# Six-axis palletizing robot arm, 20 kg, with stand and vacuum gripper

**Who needs it**
- Small packing shops and system integrators who order a complete palletizing station from our catalogue.
- People there lift cartons from a conveyor onto pallets all day. The work is heavy and hard to staff.

**Volume**
- 400 a year.

**Work to be done**
- Payload 20 kg at the tool flange, gripper included, with its centre up to 150 mm straight out from the flange, in any pose.
- Cartons from 300 x 200 to 450 x 260 mm, 215 mm high, up to 10 kg, gripped from above.
- At 1.4 m from the turning axis, carton tops from 400 to 1,600 mm above the floor.
- The arm turns through at least 270°, at 90°/s or faster.
- Placing repeats within ±0.5 mm.

**Safety**
- An emergency stop or power cut drops neither the arm nor the carton.
- No cable or hose runs outside between elbow and tool flange, where cartons would catch it.

**Place and supply**
- Indoors, on a concrete floor that may be drilled.
- Foot no larger than 1.1 x 1.1 m. Station no heavier than 700 kg without carton.
- Body IP40, wrist IP54.
- Three-phase 400 V, 5.87 kVA, through our separate controller cabinet. Compressed air at 6 bar.

**Must fit**
- The arm is also sold without its stand. Its foot takes four M16 screws on a 290 mm square and two 10 mm locating pins.
- Existing tools fit eight M6 threads on a 60 mm circle, with two 6 mm pins on that circle, 22.5° from the threads.

**Open**
- Layout, processes and suppliers are the designer's choice.

---

## Reaching the floor layer and the top layer

The wrist centre sits 164 mm (hand) plus 156 mm (gripper) above the carton's top, so it must work from 720 to 1,920 mm above the floor.

I choose a shoulder 170 mm out from the turning axis, an upper arm of 730 and a forearm of 825.5, offset by 100. From shoulder to wrist that gives 730 + √(825.5² + 100²) = 1,561 mm. At 1.4 m the wrist is 1,230 from the shoulder, which leaves √(1,561² − 1,230²) = 961 mm up or down. The shoulder may therefore stand between 959 and 1,681 mm high. A stand of 950 plus 494.6 up to the shoulder makes 1,445.

## Where the weight of the drives goes

| Choice | Taken | Alternative | Why it loses |
|---|---|---|---|
| Stand's height | 950 mm | 400 mm | shoulder at 895; at the top layer reach is √(1,561² − 1,025²) + 170 ≈ 1,350 mm |
| J3 drive | motor and reducer in the elbow | both at the shoulder, with push rods | moves 14.9 kg, 107 N m at J2, but adds rods and pivots |
| J2 gravity | reducer alone | spring balancer | about 1,110 N m is within the drive's 1,450 |
| J5, J6 motors | in the wrist | behind the elbow, on nested shafts | moves 2.8 kg back to the elbow, about 20 N m less at J2, but the shafts fill the forearm that the hose and cables need |

## Six joints, what they need and get

Estimated link masses are 62 kg (upper arm), 29 (elbow), 18 (forearm) and 6 (tilting wrist). With the arm stretched, J2 holds 9.81 × (62×0.35 + 29×0.75 + 18×1.28 + 6×1.6 + 20×1.876) ≈ 1,110 N m.

| Joint | Need | Rated drive | Motor, total ratio |
|---|---|---|---|
| J1 | 182 kg m² of load to 110°/s: about 0.4 s, plus the rotor's share | 980 N m | 2 kW, 163.7 |
| J2 | 1,110 N m | 1,450 | 3 kW, 128 |
| J3 | 379 N m | 510 | 1 kW, 134 |
| J4 | 66 N m | 115 | 750 W, 66.7 |
| J5 | 20×9.81×0.314 + 4 = 66 N m | 70 | 400 W, 75 |
| J6 | carton and gripper, 0.36 kg m², to 360°/s in about 0.1 s | 24 | 200 W, 50 |

J1 to J3 use cycloidal reducers, whose own bearings carry the links. J4 to J6 use lighter strain wave units. J4 and J5 have toothed belts on the fast side, which put the motors beside their axes.

J1's motor stands 120 mm off the axis. A 22-tooth pinion drives a 98-tooth gear on a hollow reducer, so the cables rise through a 57 mm bore.

An estimated 1,350 N m tilts J1 at rest, 3,400 in fast motion and 6,300 in an emergency stop. Its main bearings must be ordered for 3,500 and 7,000 N m, which the model's entry for the reducer doesn't name yet. A blow on J2's buffer brings 49 × 164 = 8,040 N m about J2's axis. What of it reaches J1's bearings must be worked out before ordering, and the 7,000 raised if it is more.

## Keeping the station on the floor

Unanchored, the station resists tipping with 626 × 9.81 × 0.5 = 3,070 N m, half of what a stop produces. Eight M16 anchors are to hold the floor plate. For 8,040 N m the far pair needs about 8,040/0.95/2 = 4,230 N each; their type and depth must still be worked out for the buyer's concrete. The stand is welded from 80 x 80 x 5 tube, which is light for its stiffness. Its top is milled after welding, because weld heat warps it.

## Running past the end of travel

Polyurethane buffers meet cast lugs 1° past J1's range and 2° past those of J2 and J3. The estimated blows are 57, 49 and 24 kN. This settles ductile iron for base, turret and upper arm. The same upper arm in aluminium would save about 27 kg, only 90 N m at J2, and be less than half as stiff. From the elbow on, a kilogram acts at about 0.75 m or more, so those castings are aluminium.

## Air and wires past moving joints

The harness goes up through J1, makes one conduit loop behind the shoulder and one behind the elbow, then runs inside the hollow J4 reducer and forearm. At J5 it coils loosely round a drum. The wrist's harness is plugged in the elbow, so the forearm comes off without rewiring.

The ejector sits under the wrist's cover. Only the gripper's vacuum and blow-off air cross J6, between two seals round the tool flange.

## A gripper that tolerates uncovered cells

Thirty-two foam cells each breathe through a 0.5 mm throttle. A 300 x 200 carton leaves eight open. One common chamber without throttles would lose its vacuum through them. With eight open the estimated hold is 830 N, against 98 N of carton weight.

## Pieces for 400 stations

| Pieces | Material | Process | What it asks of the shape |
|---|---|---|---|
| Stand | S235 | sawn tube, laser-cut plate, welded | vents, 7 mm weld lands |
| Base, turret, upper arm | ductile iron | sand casting, milling | draft, cores, thick roots at the stops |
| Elbow, forearm, wrist housing, tilting body | A356, T6 | sand casting, machining | bores on one axis cut in one set-up |
| Elbow and wrist covers, connector box | A356 | sand casting | draft, flat milled joint faces |
| J1 gears | 16MnCr5 | hobbed, hardened, ground | run-out for the tools |
| Tool flange | 42CrMo4 | turned, ground | 20° lead-in for seals |
| Pulleys, J6 motor flange, nose | 6061-T6 | turned | pilots in one chucking |
| Gripper plates | 6061-T6; throttle sheet 5052 | milled; laser-cut | shallow chambers |
| Cable drum | PA12 | powder printed | smooth bends |
| Gaskets | NBR | die-cut | flat |

Four hundred a year justifies patterns for sand casting, but not dies.

Bought: motors with brakes and encoders, reducers, belts, bearings, seals, buffers, conduits, sockets, ejector and filter.

## Building and servicing

1. Weld, machine and anchor the stand.
2. Join turret, J1 reducer and base on the bench, then set them on the stand.
3. Add the J2 reducer, upper arm and built-up elbow.
4. Add the forearm, then the wrist with its J5 belt already tensioned. Hang the J4 belt in place, lay the wrist's harness, fit the J4 motor and tension its belt, then lay the arm's harness.
5. Fit the J6 drive, covers and gripper. Pin or gauge each axis to store its zero.

Covers open the belts. A hand hole under the base reaches the cable clamp.

## Check against the brief

| Target | Verdict |
|---|---|
| 20 kg, 150 mm out | drives met on estimated masses, J5 only just with 66 of 70 N m, so the wrist must be weighed and a larger motor fitted if it falls short; reducers and their bearings to be tested |
| Cartons, 10 kg | met for mass, about 17 kg with gripper; grip to be tested |
| 1.4 m, tops at 400 to 1,600 mm | met: 1.55 m at the lowest, 1.66 m at the highest |
| 270° at 90°/s | met: 310°, 110°/s |
| All-day work | not shown: the life of reducers, belts and moving cables has to be worked out for the buyer's cartons an hour |
| ±0.5 mm | to be tested; J1's gear play of 0.2 mm gives 0.2/98/36.75 × 1,895 = 0.11 mm at the flange |
| Stop or power cut | arm met: the brakes hold 22×128 = 2,816 N m at J2 against 1,110, 1,836 against 379 at J3, 213 against 66 at J4 and 112 against 66 at J5; carton missed: the suction valve latches, but in a cut that also stops the compressor a small carton falls, for want of the air tank below |
| No outside lines, elbow to flange | met: all run inside the forearm, wrist and nose |
| Foot 1.1 m | met: 1.0 m |
| 700 kg | 626 kg budgeted; link estimates put the arm about 33 kg over its 230 kg share, which would leave 41 kg for the air tank; not shown until weighed with the tank, and the 20 mm deck must be thinned if it is over |
| IP40, IP54 | to be tested |
| 400 V, 5.87 kVA, 6 bar | to be tested: the motors' ratings add up to 7.35 kW, so the controller must slow the arm before the station's draw passes 5.87 kVA; the model sets no such limit yet, so it has to be set in our cabinet's controller |
| Foot and tool patterns | met: four M16 on 290 mm, two 10 mm pins; eight M6 and two 6 mm pins on 60 mm, the pins 22.5° from the threads |
| 400 a year | processes suit it; not costed |

Trade-offs I accept, and what is still owed:
- A full 20 kg of gripper and carton has its centre about 200 mm from the flange. Held out level, it would ask 20 × 9.81 × 0.364 + 4 = 75 N m of J5, so it is carried with the flange facing down.
- If the air supply fails, open cells bleed away a small carton's vacuum until it falls. Before release an air tank behind a non-return valve must be added, within the 700 kg, with a pressure switch on the supply that has the arm set the carton down at once; with air and power both off, the tank must be shown to hold that carton until it is propped. The tank's size has still to be worked out, from the air that the ejector draws and the time that propping takes: at an estimated 60 l of free air a minute and a usable fall of 3 bar, each minute needs 60/3 = 20 l of tank. So have its place, its drain, its hose to the air inlet, and what serves an arm sold without the stand. The model does not yet have the tank, its valve or the switch.
- Folding down, the wrist can touch the upper arm's hub before J3's buffer is fully squeezed. Only the controller's limits prevent that, so it stays open: before release J3's buffer must be moved to stop the arm sooner, and its 75° limit with it.
- After a full-speed blow the buffer is changed and the reducers are inspected. J2's takes 730 J of the 760 it can on estimated masses, so its size must be checked against the weighed links.
- Blow-off also passes the throttles, so release takes an estimated 0.4 s pulse.
- The reducers' ratings, J1's bearings above all, need the supplier's confirmation.

design.py (build123d, millimetres) builds the pieces and their assembly, and ends with product, the parts list, where each made piece names the folder of its shop programs. Its other words: bodies: what moves as one, the first standing still; joins: how the copies of a body hold; joints: a tree, each at 0 in the pose drawn; couples: gears, screws, belts and cables; order: each copy with the way it comes from, and how far; show: about six seconds of the product at work; stands: false if it is held, hung or bolted down; mounted: what a wall, door or bench holds; yearly: how many are made in a year; spec: the ratings, loads, sizes and flows of such a product; drives: what moves each axis; tools: tool points with their payload; harnesses: wires and cables with their ends, holds and runs, cut to length; tolerances: datums, sizes and fits that matter, by piece. Part 1 of 5:

FILE: design.py
"""Six-axis palletizing robot for 20 kg, on a two-tier pedestal, with a vacuum gripper that holds a carton."""
import functools
import math
from typing import NamedTuple

from build123d import *


# ---------------------------------------------------------------- kinds of feature
# A "way" is the side to which a face looks, a "level" its place along that axis.
# Across X a spot is (y, z), across Y it is (x, z), across Z it is (x, y).
PITCH = {3: 0.5, 4: 0.7, 5: 0.8, 6: 1, 8: 1.25, 10: 1.5, 12: 1.75, 16: 2}
TAP_DRILL = {3: 2.5, 4: 3.3, 5: 4.2, 6: 5, 8: 6.8, 10: 8.5, 12: 10.2, 16: 14}
CLEARANCE = {3: 3.4, 4: 4.5, 5: 5.5, 6: 6.6, 8: 9, 10: 11, 12: 13.5, 16: 20}
HEAD = {3: 5.5, 4: 7, 5: 8.5, 6: 10, 8: 13, 10: 16, 12: 18, 16: 24}
KEYS = {14: (5, 2), 19: (6, 2.5), 22: (8, 3), 24: (8, 3)}  # shaft: width of its key, and how far it stands out


def sign(way):
    return -1 if way[0] == "-" else 1


def point(way, level, u=0, v=0):
    return Vector({"X": (level, u, v), "Y": (u, level, v), "Z": (u, v, level)}[way[-1]])


def polar(r, angle):
    return r * math.cos(math.radians(angle)), r * math.sin(math.radians(angle))


def ring(d, count, start=0):
    return [polar(d / 2, start + k * 360 / count) for k in range(count)]


def clusters(rows, start=0):
    """Three like groups of screws, as on a cycloidal reducer's carrier. A row is a circle and its angles."""
    return [polar(d / 2, start + third + a) for third in (0, 120, 240) for d, angles in rows for a in angles]


def corners(w, h, u=0, v=0):
    return [(u + i * w / 2, v + j * h / 2) for i, j in ((1, 1), (-1, 1), (-1, -1), (1, -1))]


class Holes(NamedTuple):
    way: str
    level: float
    spots: list
    d: float
    depth: float
    kind: str = "drill"  # or "ream", or "tap", with the depth of the full thread
    through: bool = True
    sunk: tuple = ()  # counterbore: diameter and depth

    @property
    def drilled(self):
        return self.depth + (2 * PITCH[self.d] if self.kind == "tap" and not self.through else 0)


class Seat(NamedTuple):
    """A round machined recess, with a lead-in at its mouth."""
    way: str
    level: float
    d: float
    depth: float
    lead: float = 0
    spot: tuple = (0, 0)


class Rim(NamedTuple):
    """The outline of a casting's machined face. Its edge is broken, except in the spared places, where a wall stands over it."""
    way: str
    level: float
    outline: Sketch
    spared: tuple = ()


class Bolts(NamedTuple):
    """A set of screws: the way their heads look, the level under the heads, and the level where the thread begins."""
    way: str
    head: float
    joint: float
    spots: list
    d: int
    length: int
    norm: str = "ISO4762"

    def about(self, u, v):
        return self._replace(spots=[(a + u, b + v) for a, b in self.spots])

    def clear(self, sunk=0):
        top = self.head + sign(self.way) * sunk
        return Holes(self.way, top, self.spots, CLEARANCE[self.d], abs(top - self.joint), sunk=(HEAD[self.d] + 1, sunk) if sunk else ())

    def tapped(self, through=0):
        depth = through or math.ceil(self.length - abs(self.head - self.joint) + 1.5 * PITCH[self.d])
        return Holes(self.way, self.joint, self.spots, self.d, depth, "tap", bool(through))

    def places(self):
        return [stand(self.way, self.head, *spot) for spot in self.spots]


class Motor(NamedTuple):
    """An AC servo motor: its flange lies on z = 0, its shaft points to +z, its sockets to +x."""
    side: float
    circle: float
    screw: int
    flange: float
    pilot: float
    pilot_high: float
    shaft: int
    shaft_long: float
    end_screw: int
    stator: float
    brake: float
    encoder: float
    encoder_d: float
    sealed: bool = False  # round screwed sockets, where the motor stands in the open
    rear: bool = False  # both sockets on the encoder's back, where the motor slides into a bore

    @property
    def shoulder(self):
        return self.pilot_high + 2

    @property
    def length(self):
        return self.stator + self.brake + self.encoder

    @property
    def power_socket(self):
        if self.rear:
            return self.side / 2 + 3, 7, -self.length
        return (self.side / 2 + 18, 0, -self.stator - self.brake / 2) if self.sealed else (self.side / 2 + 7, 0, 7 - self.stator - self.brake)

    @property
    def encoder_socket(self):
        if self.rear:
            return self.side / 2 + 3, -9, -self.length
        return self.encoder_d / 2 + (14 if self.sealed else 3), 0, -self.stator - self.brake - self.encoder / 2


def stand(way, level, u=0, v=0, x_dir=None):
    """A place on a face, with z out of the face."""
    return Plane(point(way, level, u, v), x_dir=x_dir or point(way, 0, 1, 0), z_dir=point(way, sign(way))).location


class Stop(NamedTuple):
    """A lug, and the two buffers that it meets square on just past the ends of a joint's range. Each stands on a cast shoulder; its screw only keeps it there."""
    joint: str
    way: str  # about which the lug turns
    level: float
    middle: float  # the lug's angle with the joint at 0
    half: float  # half the angle between its faces
    r: float
    buffer: tuple  # diameter and height
    overrun: float = 2  # degrees from the end of the range to its buffer

    @property
    def seats(self):
        return [stand(self.way, self.level) * Rot(0, 0, self.middle + limit - sign(way) * (self.overrun + self.half)) * stand(way, -sign(way) * self.buffer[1], self.r)
                for limit, way in zip(RANGE[self.joint], ("+Y", "-Y"))]

    def spot(self, k, out, back=0):
        """A corner of a shoulder: outward from its buffer's middle, and behind its seat."""
        p = (self.seats[k] * Pos(out, 0, -back)).position
        return p.X, p.Y if self.way[1] == "Z" else p.Z


# ---------------------------------------------------------------- axes and pose
SHOULDER_OUT, SHOULDER_UP = 170, 494.6
UPPER_ARM = 730
ELBOW_OFFSET = 100
FOREARM = 825.5
HAND = 164
POSE = {"J1": 71.5, "J2": 12, "J3": -15, "J4": 0, "J5": 93, "J6": -18}  # J2, J3 and J5 count forward and down
RANGE = {"J1": (-155, 155), "J2": (-65, 140), "J3": (-110, 75), "J4": (-180, 180), "J5": (-115, 115), "J6": (-360, 360)}

# ---------------------------------------------------------------- common sizes
FIT = 0.02  # a pilot's radius under its bore's
PRESS, END_PLAY = 0.02, 0.5  # one ring of a bearing is tight; the other slides, with room at its shoulder
RUN = 0.05  # gap between the parts of a bought unit
DRAFT, SPOT_FACE = 1.5, 2
EDGE = 0.5  # cut edges that a hand meets are broken by this
CORD, CORD_ROOM, CORD_WIDE = 2, 1.6, 2.6  # O-rings: cord, depth and width of the groove
GASKET, GASKET_SET = 1, 0.85
# A buffer bears 25 MPa at a squeeze of 38%. One stops the stretched arm from full speed, with its 20 kg, its rotor and the work of its weight:
# J1 490 J with 57 kN, of the 590 J that it takes; J2 730 J with 49 kN, of 760; J3 210 J with 24 kN, of 360. After such a blow it is changed, and the reducers are inspected.
J1_BUFFER, J2_BUFFER, J3_BUFFER = (56, 50), (50, 80), (40, 60)
BUFFER_BOLT = Bolts("+Z", 4, 0, [(0, 0)], 6, 12)
ZERO_PIN = 6  # each axis is zeroed with a pin through reamed holes in its two links
EYE, EYE_DEEP, EYE_SEAT = 12, 21, 38  # threads for eyebolts DIN 580: two on the turret, one on the upper arm; lifted with J2 at -30 and J3 at 75
AIR_BORE, AIR_THREAD, FITTING = 4, 8, 16  # the vacuum's way from the ejector to the gripper
GREASE_PORT = 8

# ---------------------------------------------------------------- pedestal
FLOOR_SIDE, FLOOR_WINDOW, PLATE, PLATE_CORNER = 1000, 610, 20, 10
DECK_SIDE, DECK_TOP = 800, 680
TOP_SIDE, TOP_THICK, TOP = 630, 24, 950
TUBE, TUBE_WALL, TUBE_ROUND = 80, 5, 8
TUBE_VENT = Holes("-X", -TUBE / 2, [(0, 0)], 6, TUBE_WALL)  # for welding
WELD_LAND = 7
LOWER_SPAN, UPPER_SPAN = (side - TUBE - 2 * WELD_LAND for side in (DECK_SIDE, TOP_SIDE))
LOWER_LEG, UPPER_LEG = DECK_TOP - 2 * PLATE, TOP - TOP_THICK - DECK_TOP
LOWER_RAIL, UPPER_RAIL = LOWER_SPAN - TUBE, UPPER_SPAN - TUBE
ANCHORS = Holes("+Z", PLATE, corners(900, 600) + corners(600, 900), 20, PLATE)

# ---------------------------------------------------------------- motors
J1_MOTOR = Motor(130, 145, 8, 12, 110, 6, 22, 55, 8, 112, 38, 27, 86, True)
J2_MOTOR = J1_MOTOR._replace(shaft=24, shaft_long=65, stator=130)
J3_MOTOR = J1_MOTOR._replace(stator=84, sealed=False)
J4_MOTOR = Motor(80, 90, 5, 8, 70, 3, 19, 35, 6, 87, 37, 25, 66)
J5_MOTOR = Motor(60, 70, 4, 8, 50, 3, 14, 30, 5, 67, 30, 22, 50)
J6_MOTOR = J5_MOTOR._replace(shaft_long=25, stator=48, rear=True)
END_WASHERS = {5: (22, 3.5), 6: (32, 4)}  # screw: diameter and thickness

# ---------------------------------------------------------------- base and connector box
FOOT, FOOT_ROUND, FOOT_THICK, FOOT_PITCH = 350, 24, 22, 290
COLUMN_R, COLUMN_WALL, BASE_TOP, BASE_CEILING = 135, 10, 108, 84
NECK_END, NECK_LONG, NECK_WIDE, NECK_TOP, NECK_WALL = -244, 156, 166, 98, 14
NECK_WINDOW = (90, 50, 10, 0, 49)  # cable way into the box
RIB_APART, RIB_THICK, RIB_HEEL, RIB_TOE = 84, 10, 108, 197
J1_STOP, STOP_POST_TOP, STOP_POST_ROOT = Stop("J1", "+Z", 136, 0, 5, 202, J1_BUFFER, 1), 165, 5  # the post stands on a root radius
PLINTH_LONG, PLINTH_WIDE, PLINTH_LOW, PLINTH_TOP = 80, 134, 76, 102  # the thick roof that spreads the post's load to the neck's walls
J1_ZERO = (-186, 0)
SUMP, DRAIN_R, DRAIN_ANGLE = (84, 7), 134, -75  # J1's grease goes in above the gears, down through the reducer, and out here
DRAIN = Rot(0, 0, DRAIN_ANGLE) * stand("+X", DRAIN_R, 0, 97)
FOOT_BOLTS = Bolts("+Z", FOOT_THICK + 1, 0, corners(FOOT_PITCH, FOOT_PITCH), 16, 45)
FOOT_PINS = Holes("-Z", 0, corners(150, 320), 10, FOOT_THICK, "ream")
PIN_HEAD, PIN_LAND, PIN_SHANK = 9.96, 2, 16  # one locating pin is round, the other relieved to a diamond
BOX_END, BOX_WIDE, BOX_HIGH, BOX_MID, BOX_WALL, BOX_RIM = -353, 170, 125, 72.5, 5, 11
BOX_BOLTS = Bolts("-X", NECK_END - 7, NECK_END, corners(116, 48, 0, 56), 6, 20)
PANEL = 4
PANEL_BOLTS = Bolts("-X", BOX_END - PANEL, BOX_END, corners(158, 90, 0, BOX_MID) + [(0, BOX_MID + s * 56.5) for s in (1, -1)], 4, 12)
DOOR_AT, DOOR_SIZE, DOOR_WINDOW, DOOR_LEVEL = (-299, 57), (88, 66), (64, 44), -88  # battery door
DOOR_PAD = (DOOR_SIZE[0] + 6, 103, 9, DOOR_AT[0], BOX_MID)  # for the door and the air inlet
DOOR_BOLTS = Bolts("-Y", DOOR_LEVEL - PANEL, DOOR_LEVEL, corners(76, 52, *DOOR_AT), 4, 12)
BATTERY = (58, 32, 17)
BATTERY_BOLTS = Bolts("-Y", DOOR_LEVEL - PANEL, DOOR_LEVEL, [(DOOR_AT[0] + s * 15, DOOR_AT[1]) for s in (1, -1)], 3, 10)
SOCKET_AT, SOCKET_CUTOUT = (0, 42), (112, 35)  # heavy-duty connector of size 24B
SOCKET_BOLTS = Bolts("-X", BOX_END - PANEL - 4, BOX_END - PANEL, corners(130, 32, *SOCKET_AT), 4, 8)
AIR_INLET = Holes("-Y", DOOR_LEVEL, [(DOOR_AT[0], 109)], 12, 10, "tap")  # on the box's side, clear of the sockets' hoods and levers
BOARD, BOARD_THICK, BOARD_MID, SPACER = (140, 44), 1.6, 100, 6
DSUB_UP, DSUB_PITCH, DSUB_CUTOUT, DSUB_WALL = 10, 47.04, (41, 11), 1.5  # D-sub of shell size B, behind a thinned part of the plate
DSUB_AT = (0, BOARD_MID + DSUB_UP)
DSUB_RECESS = (60, 20, 4.5, *DSUB_AT)
DSUB_LOCKS = [(s * DSUB_PITCH / 2, DSUB_UP) for s in (1, -1)]
JACK_HOLES = Holes("-X", BOX_END - DSUB_WALL, [(u, v + BOARD_MID) for u, v in DSUB_LOCKS], 3.2, DSUB_WALL)
BOARD_HOLES = corners(131, 35)
SPACER_SPOTS = [(u, v + BOARD_MID) for u, v in BOARD_HOLES]
BOARD_BOLTS = Bolts("+X", BOX_END + SPACER + BOARD_THICK, BOX_END + SPACER, SPACER_SPOTS, 3, 6)

# ---------------------------------------------------------------- cable holds
CLAMP, CLAMP_AXIS, CLAMP_BORE, CLAMP_PITCH = (44, 70, 60), 38, 20, 52
BASE_CLAMP_X, BASE_CLAMP_LEVEL = -150, 70
TURRET_CLAMP_X, TURRET_CLAMP_Y, TURRET_CLAMP_Z = -13, 22, 585  # high up, so that J1's twist spreads over a long stretch
# The distributor there grips the wires in its waist, and takes the riser below, the loop to the arm above, and the leads of J1 and J2 in its side.
DISTRIBUTOR, DISTRIBUTOR_THICK, DISTRIBUTOR_BOSS = (74, 68, 6, 8, 19), 42, (54, 36, 6)
DISTRIBUTOR_ROOM, DISTRIBUTOR_WALL, DISTRIBUTOR_WAIST, DISTRIBUTOR_FOOT = (46, 41, 6, 11, 28.5), 3, -18, -40
DISTRIBUTOR_SIDE, DISTRIBUTOR_TOP = (middle + size / 2 for middle, size in zip(DISTRIBUTOR[3:], DISTRIBUTOR))
LEAD_OUTLETS, ENCODER_OUTLETS, ENCODER_CABLE = [(-9, 26), (9, 26)], [(-6, 41), (6, 41)], 4
BASE_CLAMP_BOLTS = Bolts("-Z", BASE_CLAMP_LEVEL - CLAMP[2], BASE_CLAMP_LEVEL, [(BASE_CLAMP_X, s * CLAMP_PITCH / 2) for s in (1, -1)], 6, 70)
TURRET_CLAMP_BOLTS = Bolts("-X", TURRET_CLAMP_X - DISTRIBUTOR_THICK / 2, TURRET_CLAMP_X + DISTRIBUTOR_THICK / 2, [(TURRET_CLAMP_Y + s * 20, TURRET_CLAMP_Z) for s in (1, -1)], 6, 55)
GLAND, GLAND_GRIP, GLAND_BORE, GLAND_PITCH, PORT = (72, 42, 6), 12, 16, 56, 32
RISER, LOOP, LEAD = (26, 35), (20, 27), (10, 14)  # corrugated polyamide conduits through J1, over J2 and J3, and to the open motors: bore and outside
SWIVEL, TRUMPET = 10, (16, 7)  # a conduit's end turns in its seat, and bends over a trumpet of this length and flare
PORT_Y, ARM_PORTS = -168, ((-99, 250), (-87, 500))  # level and height of the pads on the upper arm's back
ARM_GLAND_BOLTS = [Bolts("-X", x - GLAND[2], x, [(PORT_Y, z + s * GLAND_PITCH / 2) for s in (1, -1)], 5, 16) for x, z in ARM_PORTS]
ELBOW_PORT = -152  # level of the pad on the elbow's back, in line with J4
TIE_SLOT, TIE_SLOTS_APART = (7, 3), 13
PLUG_BRIDGE, PLUGS_X, ELBOW_TIE_X = (125, 58, 5, -27.5, 99), -62, 20  # in the elbow, where the wrist's harness is plugged to the arm's

# ---------------------------------------------------------------- earth screws
EARTH_WASHER = 1  # with the cable's lug under it
PANEL_EARTH, BASE_EARTH, ARM_EARTH = (Bolts(way, level + sign(way) * EARTH_WASHER, level, [spot], 4, length) for way, level, spot, length in
                                      (("+X", BOX_END, (-50, 69), 6), ("-Z", PLINTH_LOW + 1, (-186, 18), 8), ("-X", -107, (PORT_Y, 172), 8)))
BAR, BAR_LEVEL, BAR_FOOT, BAR_WAYS, BAR_PITCH = (100, 10, 8), 112, 6, 10, 7  # earth bar on the connector box's back wall
BAR_BOLTS = Bolts("-X", BOX_BOLTS.head - BAR_FOOT - BAR[2], BOX_BOLTS.head, [(s * 44, BAR_LEVEL) for s in (1, -1)], 4, 20)
BAR_TUNNELS = Holes("-Z", BAR_LEVEL - BAR[1] / 2, [(BAR_BOLTS.head + BAR[2] / 2, (k - (BAR_WAYS - 1) / 2) * BAR_PITCH) for k in range(BAR_WAYS)], 4.5, BAR[1])

# ---------------------------------------------------------------- J1
J1_CARRIER_R, J1_BODY_R, J1_FLANGE_R = 94, 116, 137
J1_FACE, J1_SEAT = 104, 165  # carrier on the base, case under the turret
J1_CARRIER_BOLTS = Bolts("-Z", BASE_CEILING, J1_FACE, clusters([(154, (-30, -10, 10, 30))]), 12, 40)
MODULE, PINION_TEETH, GEAR_TEETH, BACKLASH, J1_UNIT_RATIO = 2, 22, 98, 0.1, 36.75
J1_CENTRES, J1_MOTOR_ANGLE, TOWER_FOOT, TOWER_TOP, TOWER_SIDE = MODULE * (PINION_TEETH + GEAR_TEETH) / 2, 110, 185, 270, 140
J1_MOTOR_AT = polar(J1_CENTRES, J1_MOTOR_ANGLE)
J1_CASE_CIRCLE, GEAR_ROOM_R = 254, 104
J1_CASE_BOLTS = Bolts("-Z", 135, J1_SEAT, ring(J1_CASE_CIRCLE, 16, J1_MOTOR_ANGLE + 11.25)[1:-1], 10, 45)
J1_MOTOR_BOLTS = Bolts("+Z", TOWER_TOP + J1_MOTOR.flange, TOWER_TOP, ring(J1_MOTOR.circle, 4, J1_MOTOR_ANGLE + 45), 8, 25).about(*J1_MOTOR_AT)
GEAR_LOW, GEAR_TOP, GEAR_BORE, GEAR_PILOT = 186, 205, 68, 90
GEAR_BOLTS = Bolts("+Z", GEAR_TOP - 7, GEAR_LOW, ring(130, 6), 6, 20)
GEAR_WINDOWS = Holes("+Z", GEAR_TOP, ring(140, 6, 30), 25, GEAR_TOP - GEAR_LOW)
GEAR_BEARING, GEAR_BEARING_LEVEL = (80, 100, 10), 210  # 6816: the centre gear runs in this and in the one bearing of the reducer's input sleeve
PINION_FROM, PINION_TO, PINION_HUB = TOWER_TOP - GEAR_TOP - 2, TOWER_TOP - GEAR_LOW + 2, 38
PINION_BOLT = Bolts("+Z", PINION_TO - 9, J1_MOTOR.shaft_long, [(0, 0)], 8, 35)
CABLE_TUBE_D, CABLE_TUBE_BORE, CABLE_TUBE_TOP, CABLE_TUBE_FLANGE = 65, 57, 246, 94
CABLE_TUBE_BOLTS = Bolts("-Z", BASE_CEILING - 6, BASE_CEILING, ring(81, 3), 5, 12)
LIP_SEAL, LIP_SEAL_TOP, HUB_TOP = (65, 85, 10), 234, 240
SEAL_LEAD_D, SEAL_LEAD_LONG = 61, 5.5  # the cable tube's lead-in for the lip seal, to DIN 3760
GROMMET_DEEP, GROMMET_LID, GROMMET_SQUEEZE = 14, 3, 0.7  # it shuts the cable tube round the conduit, which turns in its greased lip; the folds with which the lid follows the conduit's sway are left out

# ---------------------------------------------------------------- turret
RING_R, RING_LOW, RING_WIDEST, RING_TOP, ROOF = 196, 168, 180, 196, 221
GUARD_R, GUARD_THICK, GUARD_LOW, GUARD_HIGH, GUARD_ARC = 166, 2, 110, 55, 179
GUARD_HOLE, GUARD_SCREW_LEVEL, GUARD_ANGLES = 6, 148, [22 * k for k in range(-3, 4)]
J2_AT = (SHOULDER_OUT, SHOULDER_UP)
HUB_R, SHROUD_STEP, SHROUD_R, SHROUD_END = 133, 84, 101, 134
COLUMN_ROWS = [(195, 40, 152, -114, 42), (255, 45, 146, -108, 38), (320, 48, 165, -106, 40), (400, 52, 215, -98, 50)]  # z, x from and to, y from and to
GATE_PAD, TURRET_GATE, ARM_GATE = (60, 24, 3), -RING_R - 1, -HUB_R - 1  # flats where the runners are ground off
GREASE_BOSS, GREASE_BOSS_D, GREASE_BOSS_TOP, BOSS_DRAFT = (-22, -96), 40, 266, 4
GREASE_VENT, VENT_BOSS_D, VENT_TOP = (-82, -20), 26, ROOF + 4
J1_LUG, J1_LUG_ROOT = (60, 84, 3, 200, 150), 64  # its section: width, height, radius and middle; half the width of its root on the ring
CLAMP_BOSS_TOP, EYE_BOSS, EYE_BOSS_TOP = TURRET_CLAMP_Z + 18, (240, 14), 634

# ---------------------------------------------------------------- J2
J2_CARRIER_R, J2_BODY_R, J2_FLANGE_R = 90, 100, 119
J2_FACE, J2_SEAT, J2_MOTOR_SEAT = -100, -10, 18
J2_CASE_BOLTS = Bolts("-Y", -40, J2_SEAT, ring(220, 16, 11.25), 10, 45)
J2_CARRIER_BOLTS = Bolts("-Y", -120, J2_FACE, clusters([(150, (-17, 0, 17)), (112, (-12, 12))], 90), 12, 40)
J2_MOTOR_BOLTS = Bolts("+Y", J2_MOTOR_SEAT + J2_MOTOR.flange, J2_MOTOR_SEAT, ring(J2_MOTOR.circle, 4, 45), 8, 25)
J2_STOP = Stop("J2", "+Y", -41, -90, 7, 164, J2_BUFFER)
STOP_WEB_FOOT, STOP_WEB_HEAD = (30, -12), (104, 50)  # a web hangs the rear buffer's shoulder from the hub: the shoulder's outline, moved forward and up by these
J2_ZERO_R, J2_ZERO_ANGLE = 150, -30  # J2 is pinned leaning back
J2_ZERO = polar(J2_ZERO_R, 90 - J2_ZERO_ANGLE)
INPUT_GEAR_TIP = 16
J2_INLET = Seat("+Z", SHOULDER_UP + HUB_R, 16, 2, 0, (SHOULDER_OUT, 4))  # grease goes in beside the motor, through the reducer, and out at the arm's hub

# ---------------------------------------------------------------- upper arm
ARM_ROWS = [(0, 130, -84), (70, 122, -108), (140, 108, -122), (230, 94, -130), (350, 84, -134), (480, 79, -134), (610, 80, -132), (730, 87, -131)]  # z, half width, inner face
ARM_FLANK = [(-150, -155), (140, -244), (500, -244), (840, -212)]  # z, outer face
ARM_CREASE, ARM_BEVEL, ARM_WALL = -192, 34, 7
SKIRT_END, SKIRT_R, TOP_HUB_R, TOP_HUB_END = -13, 124, 90, -100
RECESS_R, TOP_RECESS_R = 120, 78
ARM_EYE = Holes("+Z", UPPER_ARM + TOP_HUB_R + 11, [(0, -160)], EYE, 23, "tap")  # on a faced boss, where the eyebolt turns clear of the elbow and its buffer
HATCH, HATCH_RIM, HATCH_LEVEL, HATCH_THICK, HATCHES = (64, 100, 24), 16, -124, 3, (290, 470)  # windows for the core's prints and the fitter's hand
FEED_RIB = 18  # inside, from a gland's pad to a hatch's pad, which it feeds while the casting freezes
HATCH_BOLTS = Bolts("+Y", HATCH_LEVEL + HATCH_THICK, HATCH_LEVEL, corners(74, 108), 5, 10, "ISO7380")

# ---------------------------------------------------------------- J3 and elbow
J3_CARRIER_R, J3_BODY_R, J3_FLANGE_R = 65, 75, 92
J3_FACE, J3_SEAT, J3_MOTOR_SEAT = -106, -56, -20
J3_CASE_BOLTS = Bolts("-Y", -80, J3_SEAT, ring(168, 16, 11.25), 8, 40)
J3_CARRIER_BOLTS = Bolts("-Y", -124, J3_FACE, clusters([(100, (-33, -11, 11, 33))], 90), 10, 35)
J3_MOTOR_BOLTS = Bolts("+Y", J3_MOTOR_SEAT + J3_MOTOR.flange, J3_MOTOR_SEAT, ring(J3_MOTOR.circle, 4, 45), 8, 25)
J3_INLET = Seat("+X", 119, 16, 6, 0, (-42, -3))  # for grease, as at J2
J3_STOP = Stop("J3", "-Y", -107, -148, 6, 150, J3_BUFFER)
J3_ZERO = polar(114, J3_STOP.middle)
PLUG_BRIDGE_BOLTS = Bolts("+Y", J3_MOTOR_SEAT + SPOT_FACE + 2, J3_MOTOR_SEAT + SPOT_FACE, [(s * 26, 78) for s in (1, -1)], 4, 10)
ELBOW_OUTLINE = [(116, 210, 32), (-126, 210, 40), (-154, 10, 70), (-88, -94, 70), (116, -94, 85)]
ELBOW_INNER, ELBOW_SIDE, ELBOW_RIM, ELBOW_WALL, ELBOW_LIP, ELBOW_FRONT = -97, -82, 98, 8, 15, 102
BARREL_R, DRUM_R, DRUM_END = 124, 96, 138
PAD_TOP, PAD, PAD_HIGH, PAD_DRAFT = 222, (128, 98, 14, 18), 18, 10
PAD_HOLES = Holes("+Z", PAD_TOP, corners(100, 70, PAD[3]), 8, 12, "tap", False)
ELBOW_GLAND_BOLTS = Bolts("-X", ELBOW_PORT - GLAND[2], ELBOW_PORT, [(s * GLAND_PITCH / 2, ELBOW_OFFSET) for s in (1, -1)], 5, 16)
COVER_FLANGE, COVER_WALL = 6, 4
ELBOW_COVER_LEVEL, ELBOW_PAN_TOP, ELBOW_DOME_TOP = ELBOW_RIM + GASKET_SET, 115, 138
ELBOW_DOME = [(62, -60, 55), (62, 62, 55), (-104, 125, 30), (-122, 5, 45), (-76, -60, 45)]
ELBOW_BOSS, ELBOW_BOSS_AT, ELBOW_BOSS_TOP = 34, (62, 156), 130

# ---------------------------------------------------------------- J4
J4_SEAT, J4_FACE, J4_FLANGE_R, J4_OUTPUT_R, J4_UNIT_RATIO = 119, 165, 85, 72, 50
J4_SHAFT_END, J4_SHAFT_R, J4_BORE_R = 100, 30, 23
J4_CASE_BOLTS = Bolts("+X", 141, J4_SEAT, ring(158, 12, 15), 6, 35)
BELT_PITCH, BELT_LINE, BELT_BACK = 5, 0.57, 1.7  # HTD 5M
GROOVE_DEEP, GROOVE_R, GROOVE_FLARE, GROOVE_TIP_R = 2.16, 1.6, 7, 0.48  # the HTD 5M groove
J4_TEETH, J4_CENTRES, J4_MOTOR_ANGLE, J4_MOTOR_FACE = (36, 48), 82, 36, 55.5
J4_TEETH_FROM, J4_TEETH_TO, J4_BELT = 76, 91, 12
J4_MOTOR_AT = polar(J4_CENTRES, J4_MOTOR_ANGLE)
J4_PULLEY_BOLTS = Bolts("-X", J4_TEETH_FROM, J4_SHAFT_END, ring(53, 6), 4, 30)
MOTOR_PLATE, PLATE_PLAY, LEDGE, LEDGE_THICK, LEDGE_SHOULDER, SLOT_TRAVEL = 4, 0.3, 85, 15, 8, 4
BRACKET, BRACKET_FOOT = 12, (-32, 14, 100)  # thickness; the foot's lower and upper edge, and its toe, which slides along a shoulder of the ledge
BRACKET_TRAVEL, WASHER = (-5, 2), (6.4, 12, 1.6)  # down to slacken the belt, up to tighten it
J4_MOTOR_BOLTS = Bolts("-X", J4_MOTOR_FACE - J4_MOTOR.flange, J4_MOTOR_FACE, ring(J4_MOTOR.circle, 4, 45), 5, 20).about(*J4_MOTOR_AT)
BRACKET_BOLTS = Bolts("+Y", LEDGE + BRACKET + WASHER[2], LEDGE, corners(16, 20, 84, -12), 6, 25)
SLEEVE_D, SLEEVE_BORE, SLEEVE_END, SLEEVE_SEAT, SLEEVE_FLANGE = 44, 30, 66, 155, 74
SLEEVE_BOLTS = Bolts("+X", SLEEVE_SEAT + 5, SLEEVE_SEAT, ring(62, 3), 4, 12)

# ---------------------------------------------------------------- forearm tube and wrist housing
FORK_BACK, FORK_R, FORK_SIDE, FORK_GAP, FORK_THROAT, FORK_WALL, FORK_RIM = -345, 72, 92, 56, -103, 8, 12
TUBE_END = FOREARM + FORK_BACK
TUBE_PILOT, TUBE_PILOT_LONG, TUBE_FLANGE, TUBE_ROOT_R, TUBE_WAIST_R, TUBE_NECK_R, FORK_NECK_R = 96, 4, 14, 56, 51, 52, 78
TUBE_ROOT_BOLTS = Bolts("+X", J4_FACE + TUBE_FLANGE, J4_FACE, ring(130, 12, 15), 6, 25)
TUBE_NECK_BOLTS = Bolts("-X", FORK_BACK - TUBE_FLANGE, FORK_BACK, ring(140, 12), 6, 25)  # far enough out for a straight driver beside the tube
NECK_DOWEL, DRIVER_WAY = (0, -57), 8  # a long bit reaches the root's screws through the neck's flange
SPINE_ROWS = [(-335, 134, 134, 66), (-290, 142, 136, 60), (-230, 152, 152, 46), (-160, 138, 157, 40), (-96, 104, 151, 30)]  # x, width, height, radius
FORK_COVER_LEVEL, FORK_COVER_TOP = FORK_SIDE + GASKET_SET, 114

# ---------------------------------------------------------------- J5
J5_FACE, J5_SEAT, J5_OUTPUT_R, J5_BODY_R, J5_FLANGE_R, J5_UNIT_RATIO = -48, -74, 33.5, 43, 53.5, 80
J5_TEETH, J5_CENTRES, J5_SHOULDER, J5_PULLEY_END, J5_TEETH_WIDE, J5_BELT = (32, 30), 210, -91, -104.5, 11.7, 9
J5_MOTOR_AT = (-J5_CENTRES, 0)
J5_CASE_BOLTS = Bolts("-Y", -84, J5_SEAT, ring(97, 10), 5, 20)
J5_OUTPUT_BOLTS = Bolts("+Y", -38, J5_FACE, ring(48, 8, 22.5), 6, 20)
J5_MOTOR_BOLTS = Bolts("+Y", J5_SEAT + J5_MOTOR.flange, J5_SEAT, ring(J5_MOTOR.circle, 4, 45), 4, 12).about(*J5_MOTOR_AT)
J5_PLATE = (72, 100, 16)
J5_PLATE_BOLTS = Bolts("-Y", J5_SEAT - MOTOR_PLATE, J5_SEAT, corners(36, 82, *J5_MOTOR_AT), 5, 12)
STUB_SEAT, STUB_PILOT, STUB_BORE, STUB_FLANGE, STUB_BEARING = 66, 68, 41, 94, (50, 65, 7)  # 6810
STUB_BOLTS = Bolts("+Y", STUB_SEAT + 6, STUB_SEAT, ring(82, 4, 45), 5, 16)
TIE_AT, TIE_BRIDGE = (-195, 28), (18, 116, 3)
TIE_BOLTS = Bolts("+Y", STUB_SEAT + SPOT_FACE + TIE_BRIDGE[2], STUB_SEAT + SPOT_FACE, [(TIE_AT[0], s * 52) for s in (1, -1)], 4, 10)
EJECTOR, EJECTOR_AT = (98, 40, 32), (-189, -26)  # on the tie bridge, with its hoses on top and its plug in front
EJECTOR_BOLTS = Bolts("+Y", TIE_BOLTS.head + EJECTOR[2], TIE_BOLTS.head, [(EJECTOR_AT[0] + s * 24, EJECTOR_AT[1]) for s in (1, -1)], 4, 35)
EJECTOR_PORTS = {"vacuum": (-230, 90), "air": (-160, 92)}
EXHAUST = Holes("-Z", EJECTOR_AT[1] - EJECTOR[1] / 2, [(-178, 80)], 12, 10, "tap")  # the silencer screws in from under the wrist
J5_ZERO = polar(FORK_R - 6, 60)
FORK_COVER_SPOTS = ([polar(FORK_R - 6, a) for a in (-90, -30, 30, 90)] + [(u - J5_CENTRES, v) for u, v in (polar(FORK_R - 6, a) for a in (90, 150, 210, 270))]
                    + corners(J5_CENTRES / 3, 2 * (FORK_R - 6), -J5_CENTRES / 2))
FORK_COVER_BOLTS = [Bolts(way, sign(way) * (FORK_COVER_LEVEL + COVER_FLANGE), sign(way) * FORK_SIDE, FORK_COVER_SPOTS, 4, 16) for way in ("+Y", "-Y")]

# ---------------------------------------------------------------- tilting body, J6 and flange
BODY_BACK, BODY_END, BODY_SIDE, BODY_PAD_R, NOSE_R = -58, 108, 50, 42, 58
CAP, CAP_THICK, CAP_WINDOW = (90, 106, 12), 9, (66, 84, 12)
CAP_LEVEL = BODY_BACK - GASKET_SET
CAP_BOLTS = Bolts("-X", CAP_LEVEL - 4, BODY_BACK, corners(77, 76), 4, 12)
J6_MOTOR_FACE, J6_SEAT, J6_FACE, J6_PILOT = 104, 122, 148, 92
J6_OUTPUT_R, J6_SPIGOT_R, J6_BODY_R, J6_FLANGE_R, J6_FLANGE_END, J6_UNIT_RATIO = 27, 30, 36, 46.5, 137, 50
J6_MOTOR_BOLTS = Bolts("-X", J6_MOTOR_FACE - J6_MOTOR.flange, J6_MOTOR_FACE, ring(J6_MOTOR.circle, 4, 45), 4, 16)
J6_CASE_HOLES = ring(82, 8, -90)  # the air tube passes through the first
J6_CASE_BOLTS = Bolts("+X", 131, J6_SEAT, J6_CASE_HOLES[1:], 5, 20)
COUPLING_D, COUPLING_PILOT, CAM_FROM = 38, 22, 16
CAM_BOLTS = Bolts("+Z", CAM_FROM + 7, CAM_FROM, ring(30, 4, 45), 3, 12)
NOSE_BOLTS = Bolts("+X", J6_SEAT + 6, BODY_END, ring(105, 8, 22.5), 4, 30)
NOSE_STEP, NOSE_MID_R, NOSE_TIP_R, NOSE_END = 143, 52.5, 47.5, HAND - 1
FLANGE_D, FLANGE_PIN_ANGLE = 70, 22.5
FLANGE_BACK = J6_FACE - 3  # its skirt centres on the reducer's output, and is the floor of the tool's threads
FLANGE_LEAD, FLANGE_LEAD_ANGLE = 2, 20  # lead-in for the swivel's seals
FLANGE_BOLTS = Bolts("+X", HAND - 6, J6_FACE, ring(38, 6, FLANGE_PIN_ANGLE), 5, 20)
FLANGE_PINS = Holes("+X", HAND, ring(60, 2, FLANGE_PIN_ANGLE), 6, 10, "ream", False)
AIR_AT, AIR_FEED, AIR_LEVEL, SWIVEL_SEALS = J6_CASE_HOLES[0], (0, -39.5), 155, (149.5, 160.2)  # vacuum swivel round the flange
AIR_TUBE, AIR_TUBE_WALL, AIR_TUBE_ENDS, AIR_TUBE_GLAND = 5, 0.8, (115, 147), (8.3, 2.6)  # it also clocks the nose
AIR_TUBE_LEAD, AIR_TUBE_LEAD_ANGLE = 1.8, 15  # lead-in to ISO 3601-2, deeper than the O-ring's squeeze, its edges rounded by tumbling; both ends alike
SWIVEL_GROOVE = (74.9, 2.2)  # the seal maker's groove for a 70 shaft
STAY, STAY_WIDE, STAY_BACK, STAY_TOE, STAY_TIE, STAY_TOP, STAY_TIP = 2, 24, -1, -16, 6, 33, 15  # holds the harness and its cartridge in the tilting body
STAY_BOLTS = Bolts("+Y", J5_OUTPUT_BOLTS.head + SPOT_FACE + STAY, J5_OUTPUT_BOLTS.head + SPOT_FACE, [(-11, s * 6.5) for s in (1, -1)], 4, 8)
# The cartridge turns with the tilting body. The harness comes up through its neck, is tied to its drum, and lies round that as a loose coil, which J5 winds and unwinds.
CARTRIDGE_WALL, CARTRIDGE_NECK_R, CARTRIDGE_DRUM_R, CARTRIDGE_FLANGE_R = 2.5, STUB_BORE / 2 - 0.5, 28, 56
CARTRIDGE_START, CARTRIDGE_FLOOR, CARTRIDGE_END, CARTRIDGE_FOOT = 43, 81, 108.5, (5, 22)  # the foot's inner edge and width
CARTRIDGE_BOLTS = Bolts("+Y", STAY_TOP + 13, STAY_TOP, [(10, s * 5.5) for s in (1, -1)], 3, 16)
COIL_TIE_ANGLE, COIL_TIE_LEVEL, COIL_NOTCH = -210, 101, (-22, -112, 88)  # the notch: from and to, in degrees before the tie, and its floor

# ---------------------------------------------------------------- gripper: x runs from the flange to the carton
ADAPTER, ADAPTER_THICK = (170, 170, 25), 10
TOOL_BOLTS = Bolts("+X", ADAPTER_THICK, 0, ring(60, 8), 6, 20)
POSTS, POST_D, POST_FOOT, POST_FOOT_HIGH, POST_THREAD, POST_STUD = corners(120, 120), 12, 18, 26, 8, 20
BRIDGE, BRIDGE_TOP, BRIDGE_ROOF, BRIDGE_NOTCH = (276, 156), 76, 8, (92, 40)
BRIDGE_POCKETS = [(78, 110, 12, s * 92, 0) for s in (1, -1)] + [(94, 92, 12, 0, -13)] + [(22, 144, 10.5, s * 63, 0) for s in (1, -1)]
POST_BOLTS = Bolts("+X", BRIDGE_TOP + BRIDGE_ROOF, BRIDGE_TOP, POSTS, 6, 20)
PAN, PAN_TOP, PAN_LOW, PAN_ROOF, PAN_RIM = (420, 220, 6), 118, 132, 11, 13  # shallow chambers are soon emptied and filled
PAN_RIBS, PAN_RIB = 184, 22  # two ribs carry the sheet against the vacuum, and keep the screws out of it
PAN_BOLTS = Bolts("+X", PAN_TOP + 5, PAN_TOP, corners(PAN_RIBS, 134), 6, 16)
# An open cell draws 1.9 of the ejector's 65 l/min at most. The pad holds about 1500 N with all 32 cells covered, 830 N with 8 open and 350 N with 16.
# The switch at the ejector then reads 71, 58 and 45 kPa, and 32 with no carton; it is set to 50. Each blow-off clears the throttles of dust.
THROTTLE, THROTTLE_HOLE, THROTTLE_MOUTH, FOAM, FOAM_HOLE, FOAM_NOTCH = 3, 0.5, (2, 1.5), 20, 30, 15
CELL_PITCH = 46
SUCKERS = [(CELL_PITCH * (i - 3.5), CELL_PITCH * (j - 1.5)) for i in range(8) for j in range(4)]
SHEET_RIM_SCREWS = corners(368, 206) + corners(184, 206) + corners(92, 206) + corners(406, 92)
SHEET_RIB_SCREWS = [(s * PAN_RIBS / 2, k * CELL_PITCH) for s in (1, -1) for k in (-1, 0, 1)]  # between the cells, they hold the sheet against the blow-off
THROTTLE_BOLTS = Bolts("+X", PAN_LOW + GASKET_SET + THROTTLE, PAN_LOW, SHEET_RIM_SCREWS + SHEET_RIB_SCREWS, 4, 12, "ISO7380")
FILTER, FILTER_Z = (78, 28, 22), 64
FILTER_BOLTS = Bolts("-X", PAN_TOP - 6, PAN_TOP, [(s * 33, FILTER_Z) for s in (1, -1)], 4, 12)
VACUUM_PORT = 10
CARTON, CARTON_TOP = (450, 260, 215), THROTTLE_BOLTS.head + FOAM

# ---------------------------------------------------------------- frames of the links
BASE = Pos(0, 0, TOP) * Rot(0, 0, 180)
TURRET = BASE * Rot(0, 0, POSE["J1"])
SHOULDER = TURRET * Pos(SHOULDER_OUT, 0, SHOULDER_UP)
ARM = SHOULDER * Rot(0, POSE["J2"], 0)
ARM_TOP = ARM * Pos(0, 0, UPPER_ARM)
ELBOW = ARM_TOP * Rot(0, POSE["J3"], 0)
DRUM = ELBOW * Pos(0, 0, ELBOW_OFFSET)
FORE = DRUM * Rot(POSE["J4"], 0, 0)
FORK = FORE * Pos(FOREARM, 0, 0)
WRIST = FORK * Rot(0, POSE["J5"], 0)
FLANGE = WRIST * Rot(POSE["J6"], 0, 0)
TOOL = FLANGE * Pos(HAND, 0, 0)
BRANCH = TURRET * Pos(TURRET_CLAMP_X, TURRET_CLAMP_Y, TURRET_CLAMP_Z)
MOTOR_1 = TURRET * stand("-Z", TOWER_TOP, *J1_MOTOR_AT, (*polar(1, J1_MOTOR_ANGLE + 90), 0))
MOTOR_2 = SHOULDER * stand("-Y", J2_MOTOR_SEAT, x_dir=(-1, 0, 0))
MOTOR_3 = ELBOW * stand("-Y", J3_MOTOR_SEAT, x_dir=(-1, 0, 0))
MOTOR_4 = DRUM * stand("+X", J4_MOTOR_FACE, *J4_MOTOR_AT, (0, -1, 0))
MOTOR_5 = FORK * stand("-Y", J5_SEAT, *J5_MOTOR_AT)
MOTOR_6 = WRIST * stand("+X", J6_MOTOR_FACE, x_dir=(0, 0, 1))

# ---------------------------------------------------------------- sketches and features
SHEETS = {"X": Plane.YZ, "Y": Plane.XZ, "Z": Plane.XY}
CUT, HANGING = Mode.SUBTRACT, (Align.CENTER, Align.CENTER, Align.MAX)


def outline(points):
    """A sketch through corners (u, v) or (u, v, radius)."""
    with BuildSketch(mode=Mode.PRIVATE) as sketch:
        with BuildLine():
            Polyline(*[p[:2] for p in points], close=True)
        make_face()
        for u, v, r in (p for p in points if len(p) == 3):
            fillet(sketch.vertices().sort_by_distance((u, v, 0))[0], r)
    return sketch.sketch


def rect(w, h, r=0, u=0, v=0, angle=0):
    with BuildSketch(mode=Mode.PRIVATE) as sketch:
        with Locations((u, v)):
            RectangleRounded(w, h, r, rotation=angle) if r else Rectangle(w, h, rotation=angle)
    return sketch.sketch


def discs(d, *spots):
    with BuildSketch(mode=Mode.PRIVATE) as sketch:
        with Locations(*spots or [(0, 0)]):
            Circle(d / 2)
    return sketch.sketch


def oblong(d, a, b):
    with BuildSketch(mode=Mode.PRIVATE) as sketch:
        SlotCenterPoint(((a[0] + b[0]) / 2, (a[1] + b[1]) / 2), b, d)
    return sketch.sketch


def inset(shape, by):
    with BuildSketch(mode=Mode.PRIVATE) as sketch:
        add(shape)
        if by:
            offset(amount=-by, kind=Kind.INTERSECTION)
    return sketch.sketch


def laid(axis, level, sketch):
    return Pos(point(axis, level)) * (SHEETS[axis] * sketch)


def prism(axis, sketch, start, end, draft=0, mode=Mode.ADD):
    """Extrudes a sketch along an axis from one level to another, narrowing by the draft."""
    way = point(axis, math.copysign(1, end - start))
    faces = [f if f.normal_at().dot(way) > 0 else -f for f in laid(axis, start, sketch).faces()]
    return extrude(faces, abs(end - start), taper=draft, mode=mode)


def drafted(axis, sketch, start, end, draft, stock):
    """A prism with draft, which goes on behind its start by the stock."""
    prism(axis, inset(sketch, -stock * math.tan(math.radians(draft))), start - math.copysign(stock, end - start), end, draft)


def turned(axis, profile, spot=(0, 0), mode=Mode.ADD):
    """Revolves a profile of (radius, level) or (radius, level, fillet) about an axis through a spot."""
    centre, along, radial = point(axis, 0, *spot), point(axis, 1), point(axis, 0, -1, 0)
    section = Plane(centre, x_dir=radial, z_dir=radial.cross(along)) * outline(profile)
    return revolve(section.faces(), Axis(centre, along), mode=mode)


def lofted(axis, sections, ruled=False, mode=Mode.ADD):
    """Lofts through (level, sketch) pairs."""
    return loft([laid(axis, level, sketch).face() for level, sketch in sections], ruled=ruled, mode=mode)


def flats_at(part, axis, level):
    return [f for f in part.faces().filter_by(SHEETS[axis]) if abs(f.center().dot(point(axis, 1)) - level) < 0.01]


def rim(part, axis, level):
    """The outer edges of the flat faces at a level."""
    return [edge for f in flats_at(part, axis, level) for edge in f.outer_wire().edges()]


def mouths(part, axis, level):
    """The edges of the openings in the flat faces at a level."""
    return [edge for f in flats_at(part, axis, level) for edge in f.inner_wires().edges()]


def narrowed(sketch, length, draft=DRAFT):
    """What draft leaves of a sketch at the far end of its prism."""
    return inset(sketch, length * math.tan(math.radians(draft)))

def edge_waste(r):
    """The metal that comes off a rim's edge."""
    axis, under, wide = r.way[1], r.level - sign(r.way) * 2 * EDGE, inset(r.outline, -EDGE)
    with BuildPart() as waste:
        prism(axis, inset(wide, EDGE / 2), under, r.level)
        prism(axis, wide, under, r.level + sign(r.way) * EDGE, 45, CUT)
        for place in r.spared:
            prism(axis, place, under, r.level, mode=CUT)
    return waste.part


def blend(part, radius):
    """Fillets the corner where the last feature meets the piece."""
    fillet(part.edges(Select.NEW), radius)


def bore(*seats):
    for s in seats:
        r, down = s.d / 2, -sign(s.way)
        mouth = [(r + s.lead, s.level), (r, s.level + down * s.lead)] if s.lead else [(r, s.level)]
        turned(s.way[1], [(0, s.level), *mouth, (r, s.level + down * s.depth), (0, s.level + down * s.depth)], s.spot, CUT)


def drill(*patterns):
    for h in patterns:
        steps = [(h.d, h.depth), *([h.sunk] if h.sunk else []), *([(TAP_DRILL[h.d], h.drilled)] if h.drilled > h.depth else [])]
        for d, depth in steps:
            prism(h.way[1], discs(d, *h.spots), h.level, h.level - sign(h.way) * depth, mode=CUT)


def countersink(*patterns):
    """Breaks the mouths of holes that stay open."""
    bore(*(Seat(h.way, h.level, h.d, 2 * EDGE, EDGE, spot) for h in patterns for spot in h.spots))


def drill_at(places, *patterns):
    """Holes that are given along z, at places that lie askew."""
    for h in patterns:
        for d, depth in [(h.d, h.depth), *([(TAP_DRILL[h.d], h.drilled)] if h.drilled > h.depth else [])]:
            with Locations(*places):
                Cylinder(d / 2, depth, align=HANGING, mode=CUT)
        if h.kind == "drill" and not h.through:
            with Locations(*(place * Pos(0, 0, -h.depth) for place in places)):
                Cone(0, h.d / 2, 0.3 * h.d, align=HANGING, mode=CUT)


def zero_hole(way, level, spot, depth, through=False):
    return Holes(way, level, [spot], ZERO_PIN, depth, "ream", through)


def eye_thread(level, spot):
    return Holes("+Z", level, [spot], EYE, EYE_DEEP, "tap", False)


def tie_slots(u, v):
    return Sketch([rect(*TIE_SLOT, 1, u, v + side * TIE_SLOTS_APART / 2).face() for side in (1, -1)])


def cord_seat(seat):
    """The step for an O-ring at the mouth of a pilot's bore."""
    return seat._replace(d=seat.d + 2 * CORD_WIDE, depth=CORD_ROOM, lead=0)


def sealed(way, level, d, depth, spot=(0, 0)):
    """A pilot's bore with an O-ring's step and a lead-in."""
    return [cord_seat(Seat(way, level, d, depth, 0, spot)), Seat(way, level - sign(way) * CORD_ROOM, d, depth - CORD_ROOM, 0.4, spot)]


def floor_of(seat):
    return seat.level - sign(seat.way) * seat.depth


def grease_way(seat, depth):
    """A spot face, a drilled way and the nipple's thread."""
    return [Holes(seat.way, seat.level, [seat.spot], TAP_DRILL[GREASE_PORT], depth, sunk=(seat.d, seat.depth)), Holes(seat.way, floor_of(seat), [seat.spot], GREASE_PORT, 12, "tap", False)]


def keyway_top(shaft):
    return shaft / 2 + KEYS[shaft][1] + 0.3


def keyway(shaft, start, end):
    prism("Z", rect(keyway_top(shaft), KEYS[shaft][0], 0, keyway_top(shaft) / 2), start, end, mode=CUT)


# ---------------------------------------------------------------- pedestal
def plate_outline(side):
    return rect(side, side, PLATE_CORNER)


def make_floor_plate():
    with BuildPart() as plate:
        prism("Z", plate_outline(FLOOR_SIDE), 0, PLATE)
        prism("Z", plate_outline(FLOOR_WINDOW), 0, PLATE, mode=CUT)
        chamfer(plate.edges().filter_by(Plane.XY), EDGE)
        drill(ANCHORS)
    return plate.part


def make_deck():
    with BuildPart() as deck:
        prism("Z", plate_outline(DECK_SIDE), 0, PLATE)
        chamfer(deck.edges().filter_by(Plane.XY), EDGE)
    return deck.part


FOOT_SEAT, SKIM = (FOOT / 2 - NECK_END + 8, FOOT + 8, 28, (FOOT / 2 + NECK_END) / 2), 1  # milled flat
HAND_HOLE = (290, 170, 75, -50)  # to the harness's clamp and the screws in the base
HAND_COVER, HAND_COVER_LAP = 3, 18  # shuts the base from below
HAND_COVER_BOLTS = Bolts("-Z", -TOP_THICK - HAND_COVER, -TOP_THICK, corners(HAND_HOLE[0] - 2 * HAND_HOLE[2], HAND_HOLE[1] + HAND_COVER_LAP)
                         + ring(HAND_HOLE[0] + HAND_COVER_LAP, 2), 5, 12).about(HAND_HOLE[3], 0)
TOP_PLATE_HOLES = [FOOT_BOLTS.tapped(TOP_THICK), Holes("+Z", 0, FOOT_PINS.spots[::2], FOOT_PINS.d, PIN_SHANK, "ream", False)]


def make_top_plate():
    with BuildPart() as plate:
        prism("Z", plate_outline(TOP_SIDE), -TOP_THICK, SKIM)
        prism("Z", rect(*FOOT_SEAT), 0, SKIM, mode=CUT)
        prism("Z", rect(*HAND_HOLE), -TOP_THICK, SKIM, mode=CUT)
        underside, seat, top = plate.faces().filter_by(Plane.XY).sort_by(Axis.Z)
        chamfer([*underside.edges(), *seat.inner_wires().edges(), *top.edges()], EDGE)
        drill(*TOP_PLATE_HOLES, HAND_COVER_BOLTS.tapped())
    return plate.part


def make_hand_hole_cover():
    with BuildPart() as cover:
        prism("Z", inset(rect(*HAND_HOLE), -HAND_COVER_LAP), HAND_COVER_BOLTS.head, HAND_COVER_BOLTS.joint)
        drill(HAND_COVER_BOLTS.clear())
    return cover.part


def square_tube(length):
    with BuildPart() as tube:
        prism("Z", rect(TUBE, TUBE, TUBE_ROUND), -length / 2, length / 2)
        chamfer(tube.edges().filter_by(Plane.XY), EDGE)
        prism("Z", inset(rect(TUBE, TUBE, TUBE_ROUND), TUBE_WALL), -length / 2, length / 2, mode=CUT)
        drill(TUBE_VENT)
    return tube.part


def make_lower_leg():
    return square_tube(LOWER_LEG)


def make_lower_rail():
    return square_tube(LOWER_RAIL)


def make_upper_leg():
    return square_tube(UPPER_LEG)


def make_upper_rail():
    return square_tube(UPPER_RAIL)


# ---------------------------------------------------------------- base
def stop_post():
    """A wedge between the buffers' seats, which runs on past the neck's end."""
    tip, heel = (J1_STOP.spot(0, out) for out in (-J1_BUFFER[0] / 2 - 6, J1_BUFFER[0] / 2 + 8))
    half = [(*tip, 2), (*heel, 10), (NECK_END - 8, heel[1])]
    return outline([*half, *[(x, -y, *r) for x, y, *r in half[::-1]]])


# A casting has a skin and a room; "stock" is what the foundry leaves on the faces that are machined.
def base_skin(stock=0):
    with BuildPart() as skin:
        turned("Z", [(0, 5), (COLUMN_R + 2, 5), (COLUMN_R - 2, BASE_TOP - 1, 4), (0, BASE_TOP - 1)])
        prism("Z", discs(2 * J1_CARRIER_R + 40), BASE_TOP - 1, BASE_TOP + stock, 20)
        drafted("Z", rect(FOOT, FOOT, FOOT_ROUND), 0, FOOT_THICK, DRAFT, stock)
        blend(skin, 6)
        drafted("Z", rect(NECK_LONG + 30, NECK_WIDE, 0, NECK_END + NECK_LONG / 2 - 15), 0, NECK_TOP, DRAFT, stock)
        fillet([e for e in rim(skin, "Z", NECK_TOP) if abs(e.center().Y) > 60], 10)
        for angle in range(45, 360, 90):  # a pair of gussets beside each bolt
            for side in (1, -1):
                foot = Rot(0, 0, angle) * rect(RIB_TOE - RIB_HEEL, RIB_THICK + 4, 4, (RIB_TOE + RIB_HEEL) / 2, side * RIB_APART / 2)
                crest = Rot(0, 0, angle) * rect(13, RIB_THICK, 4, RIB_HEEL + 6.5, side * RIB_APART / 2)
                lofted("Z", [(FOOT_THICK - 2, foot), (BASE_TOP - 6, crest)], ruled=True)
        prism("Z", rect(PLINTH_LONG + 24, PLINTH_WIDE, 8, NECK_END + PLINTH_LONG / 2 - 12), NECK_TOP - 1, PLINTH_TOP, 10)
        prism("Z", inset(stop_post(), -stock), PLINTH_TOP - 1, STOP_POST_TOP, DRAFT * bool(stock))
        blend(skin, STOP_POST_ROOT)
        prism("X", rect(FOOT, FOOT), NECK_END - stock, NECK_END - 40, mode=CUT)
    return skin.part


def base_room():
    with BuildPart() as room:
        r, top = COLUMN_R - COLUMN_WALL, BASE_TOP - COLUMN_WALL - 4
        turned("Z", [(0, -10), (r + 2, -10), (r - 1, top, 8), (J1_CARRIER_R + 10, top, 5), (J1_CARRIER_R + 1, BASE_CEILING - 3), (CABLE_TUBE_D / 2 - 3, BASE_CEILING - 3),
                     (CABLE_TUBE_D / 2 - 3, BASE_TOP + 10), (0, BASE_TOP + 10)])
        prism("Z", rect(NECK_LONG - NECK_WALL, NECK_WIDE - 2 * COLUMN_WALL, 8, NECK_END + (NECK_LONG + NECK_WALL) / 2), -10, NECK_TOP - COLUMN_WALL, DRAFT)
        prism("Z", rect(CLAMP[0] + 8, CLAMP[1] + 8, 6, BASE_CLAMP_X), NECK_TOP, BASE_CLAMP_LEVEL, 3, CUT)
        prism("Z", rect(PLINTH_LONG, NECK_WIDE, 0, NECK_END + PLINTH_LONG / 2), NECK_TOP, PLINTH_LOW, 3, CUT)  # thick roof under the stop post
        prism("Z", Rot(0, 0, DRAIN_ANGLE) * rect(60, 22, 0, 108), NECK_TOP, BASE_CEILING + 3, 5, CUT)  # rib round the drain
        prism("X", rect(*NECK_WINDOW), NECK_END - 15, NECK_END + 25)
    return room.part


BASE_SEATS = [Seat("+Z", BASE_TOP, 2 * J1_CARRIER_R, BASE_TOP - J1_FACE, 0.8), Seat("+Z", J1_FACE, *SUMP),
              Seat("+Z", J1_FACE - SUMP[1], CABLE_TUBE_D, J1_FACE - SUMP[1] - BASE_CEILING + 1, 0.5), Seat("-Z", BASE_CEILING - 3, 2 * J1_CARRIER_R - 8, 3), cord_seat(Seat("-Z", BASE_CEILING, CABLE_TUBE_D, 0))]
BASE_HOLES = [Holes("+Z", FOOT_THICK, FOOT_BOLTS.spots, CLEARANCE[16], FOOT_THICK, sunk=(34, 2)), FOOT_PINS, J1_CARRIER_BOLTS.clear(), CABLE_TUBE_BOLTS.tapped(),
              BASE_CLAMP_BOLTS.tapped(), zero_hole("+Z", STOP_POST_TOP, J1_ZERO, 10), BOX_BOLTS.tapped()._replace(depth=NECK_WALL + 3), BASE_EARTH.tapped(),
              Holes("-Z", PLINTH_LOW, BASE_EARTH.spots, 16, BASE_EARTH.joint - PLINTH_LOW)]
DRAIN_WAY = [Holes("+Z", 0, [(0, 0)], TAP_DRILL[GREASE_PORT], DRAIN_R - SUMP[0] / 2 + 2, through=False), Holes("+Z", 0, [(0, 0)], GREASE_PORT, 12, "tap", False)]


def base_rims():
    """The foot, the stop post's top, and the post's end above its root."""
    wide, high = stop_post().bounding_box().size.Y, STOP_POST_TOP - PLINTH_TOP
    with BuildSketch() as sole:
        add([rect(FOOT, FOOT, FOOT_ROUND), rect(NECK_LONG, NECK_WIDE, 0, NECK_END + NECK_LONG / 2)])
    return [Rim("-Z", 0, sole.sketch), Rim("+Z", STOP_POST_TOP, stop_post()),
            Rim("-X", NECK_END, rect(wide, 2 * high, 0, 0, PLINTH_TOP), (rect(NECK_WIDE, 2 * (PLINTH_TOP + 2 * STOP_POST_ROOT)),))]


def make_base():
    skin, room, edges = base_skin(), base_room(), [edge_waste(r) for r in base_rims()]
    with BuildPart() as base:
        add(skin)
        for waste in (room, *edges):
            add(waste, mode=CUT)
        bore(*BASE_SEATS)
        drill(*BASE_HOLES)
        drill_at([DRAIN], *DRAIN_WAY)
        drill_at(J1_STOP.seats, BUFFER_BOLT.tapped())
    return base.part


def box_outline():
    return rect(BOX_WIDE, BOX_HIGH, 14, 0, BOX_MID)


def connector_box_skin(stock=0):
    with BuildPart() as skin:
        drafted("X", box_outline(), BOX_END, NECK_END + stock, DRAFT, stock)
        prism("Y", rect(*DOOR_PAD), DOOR_LEVEL + 10, DOOR_LEVEL - stock, 10)
    return skin.part
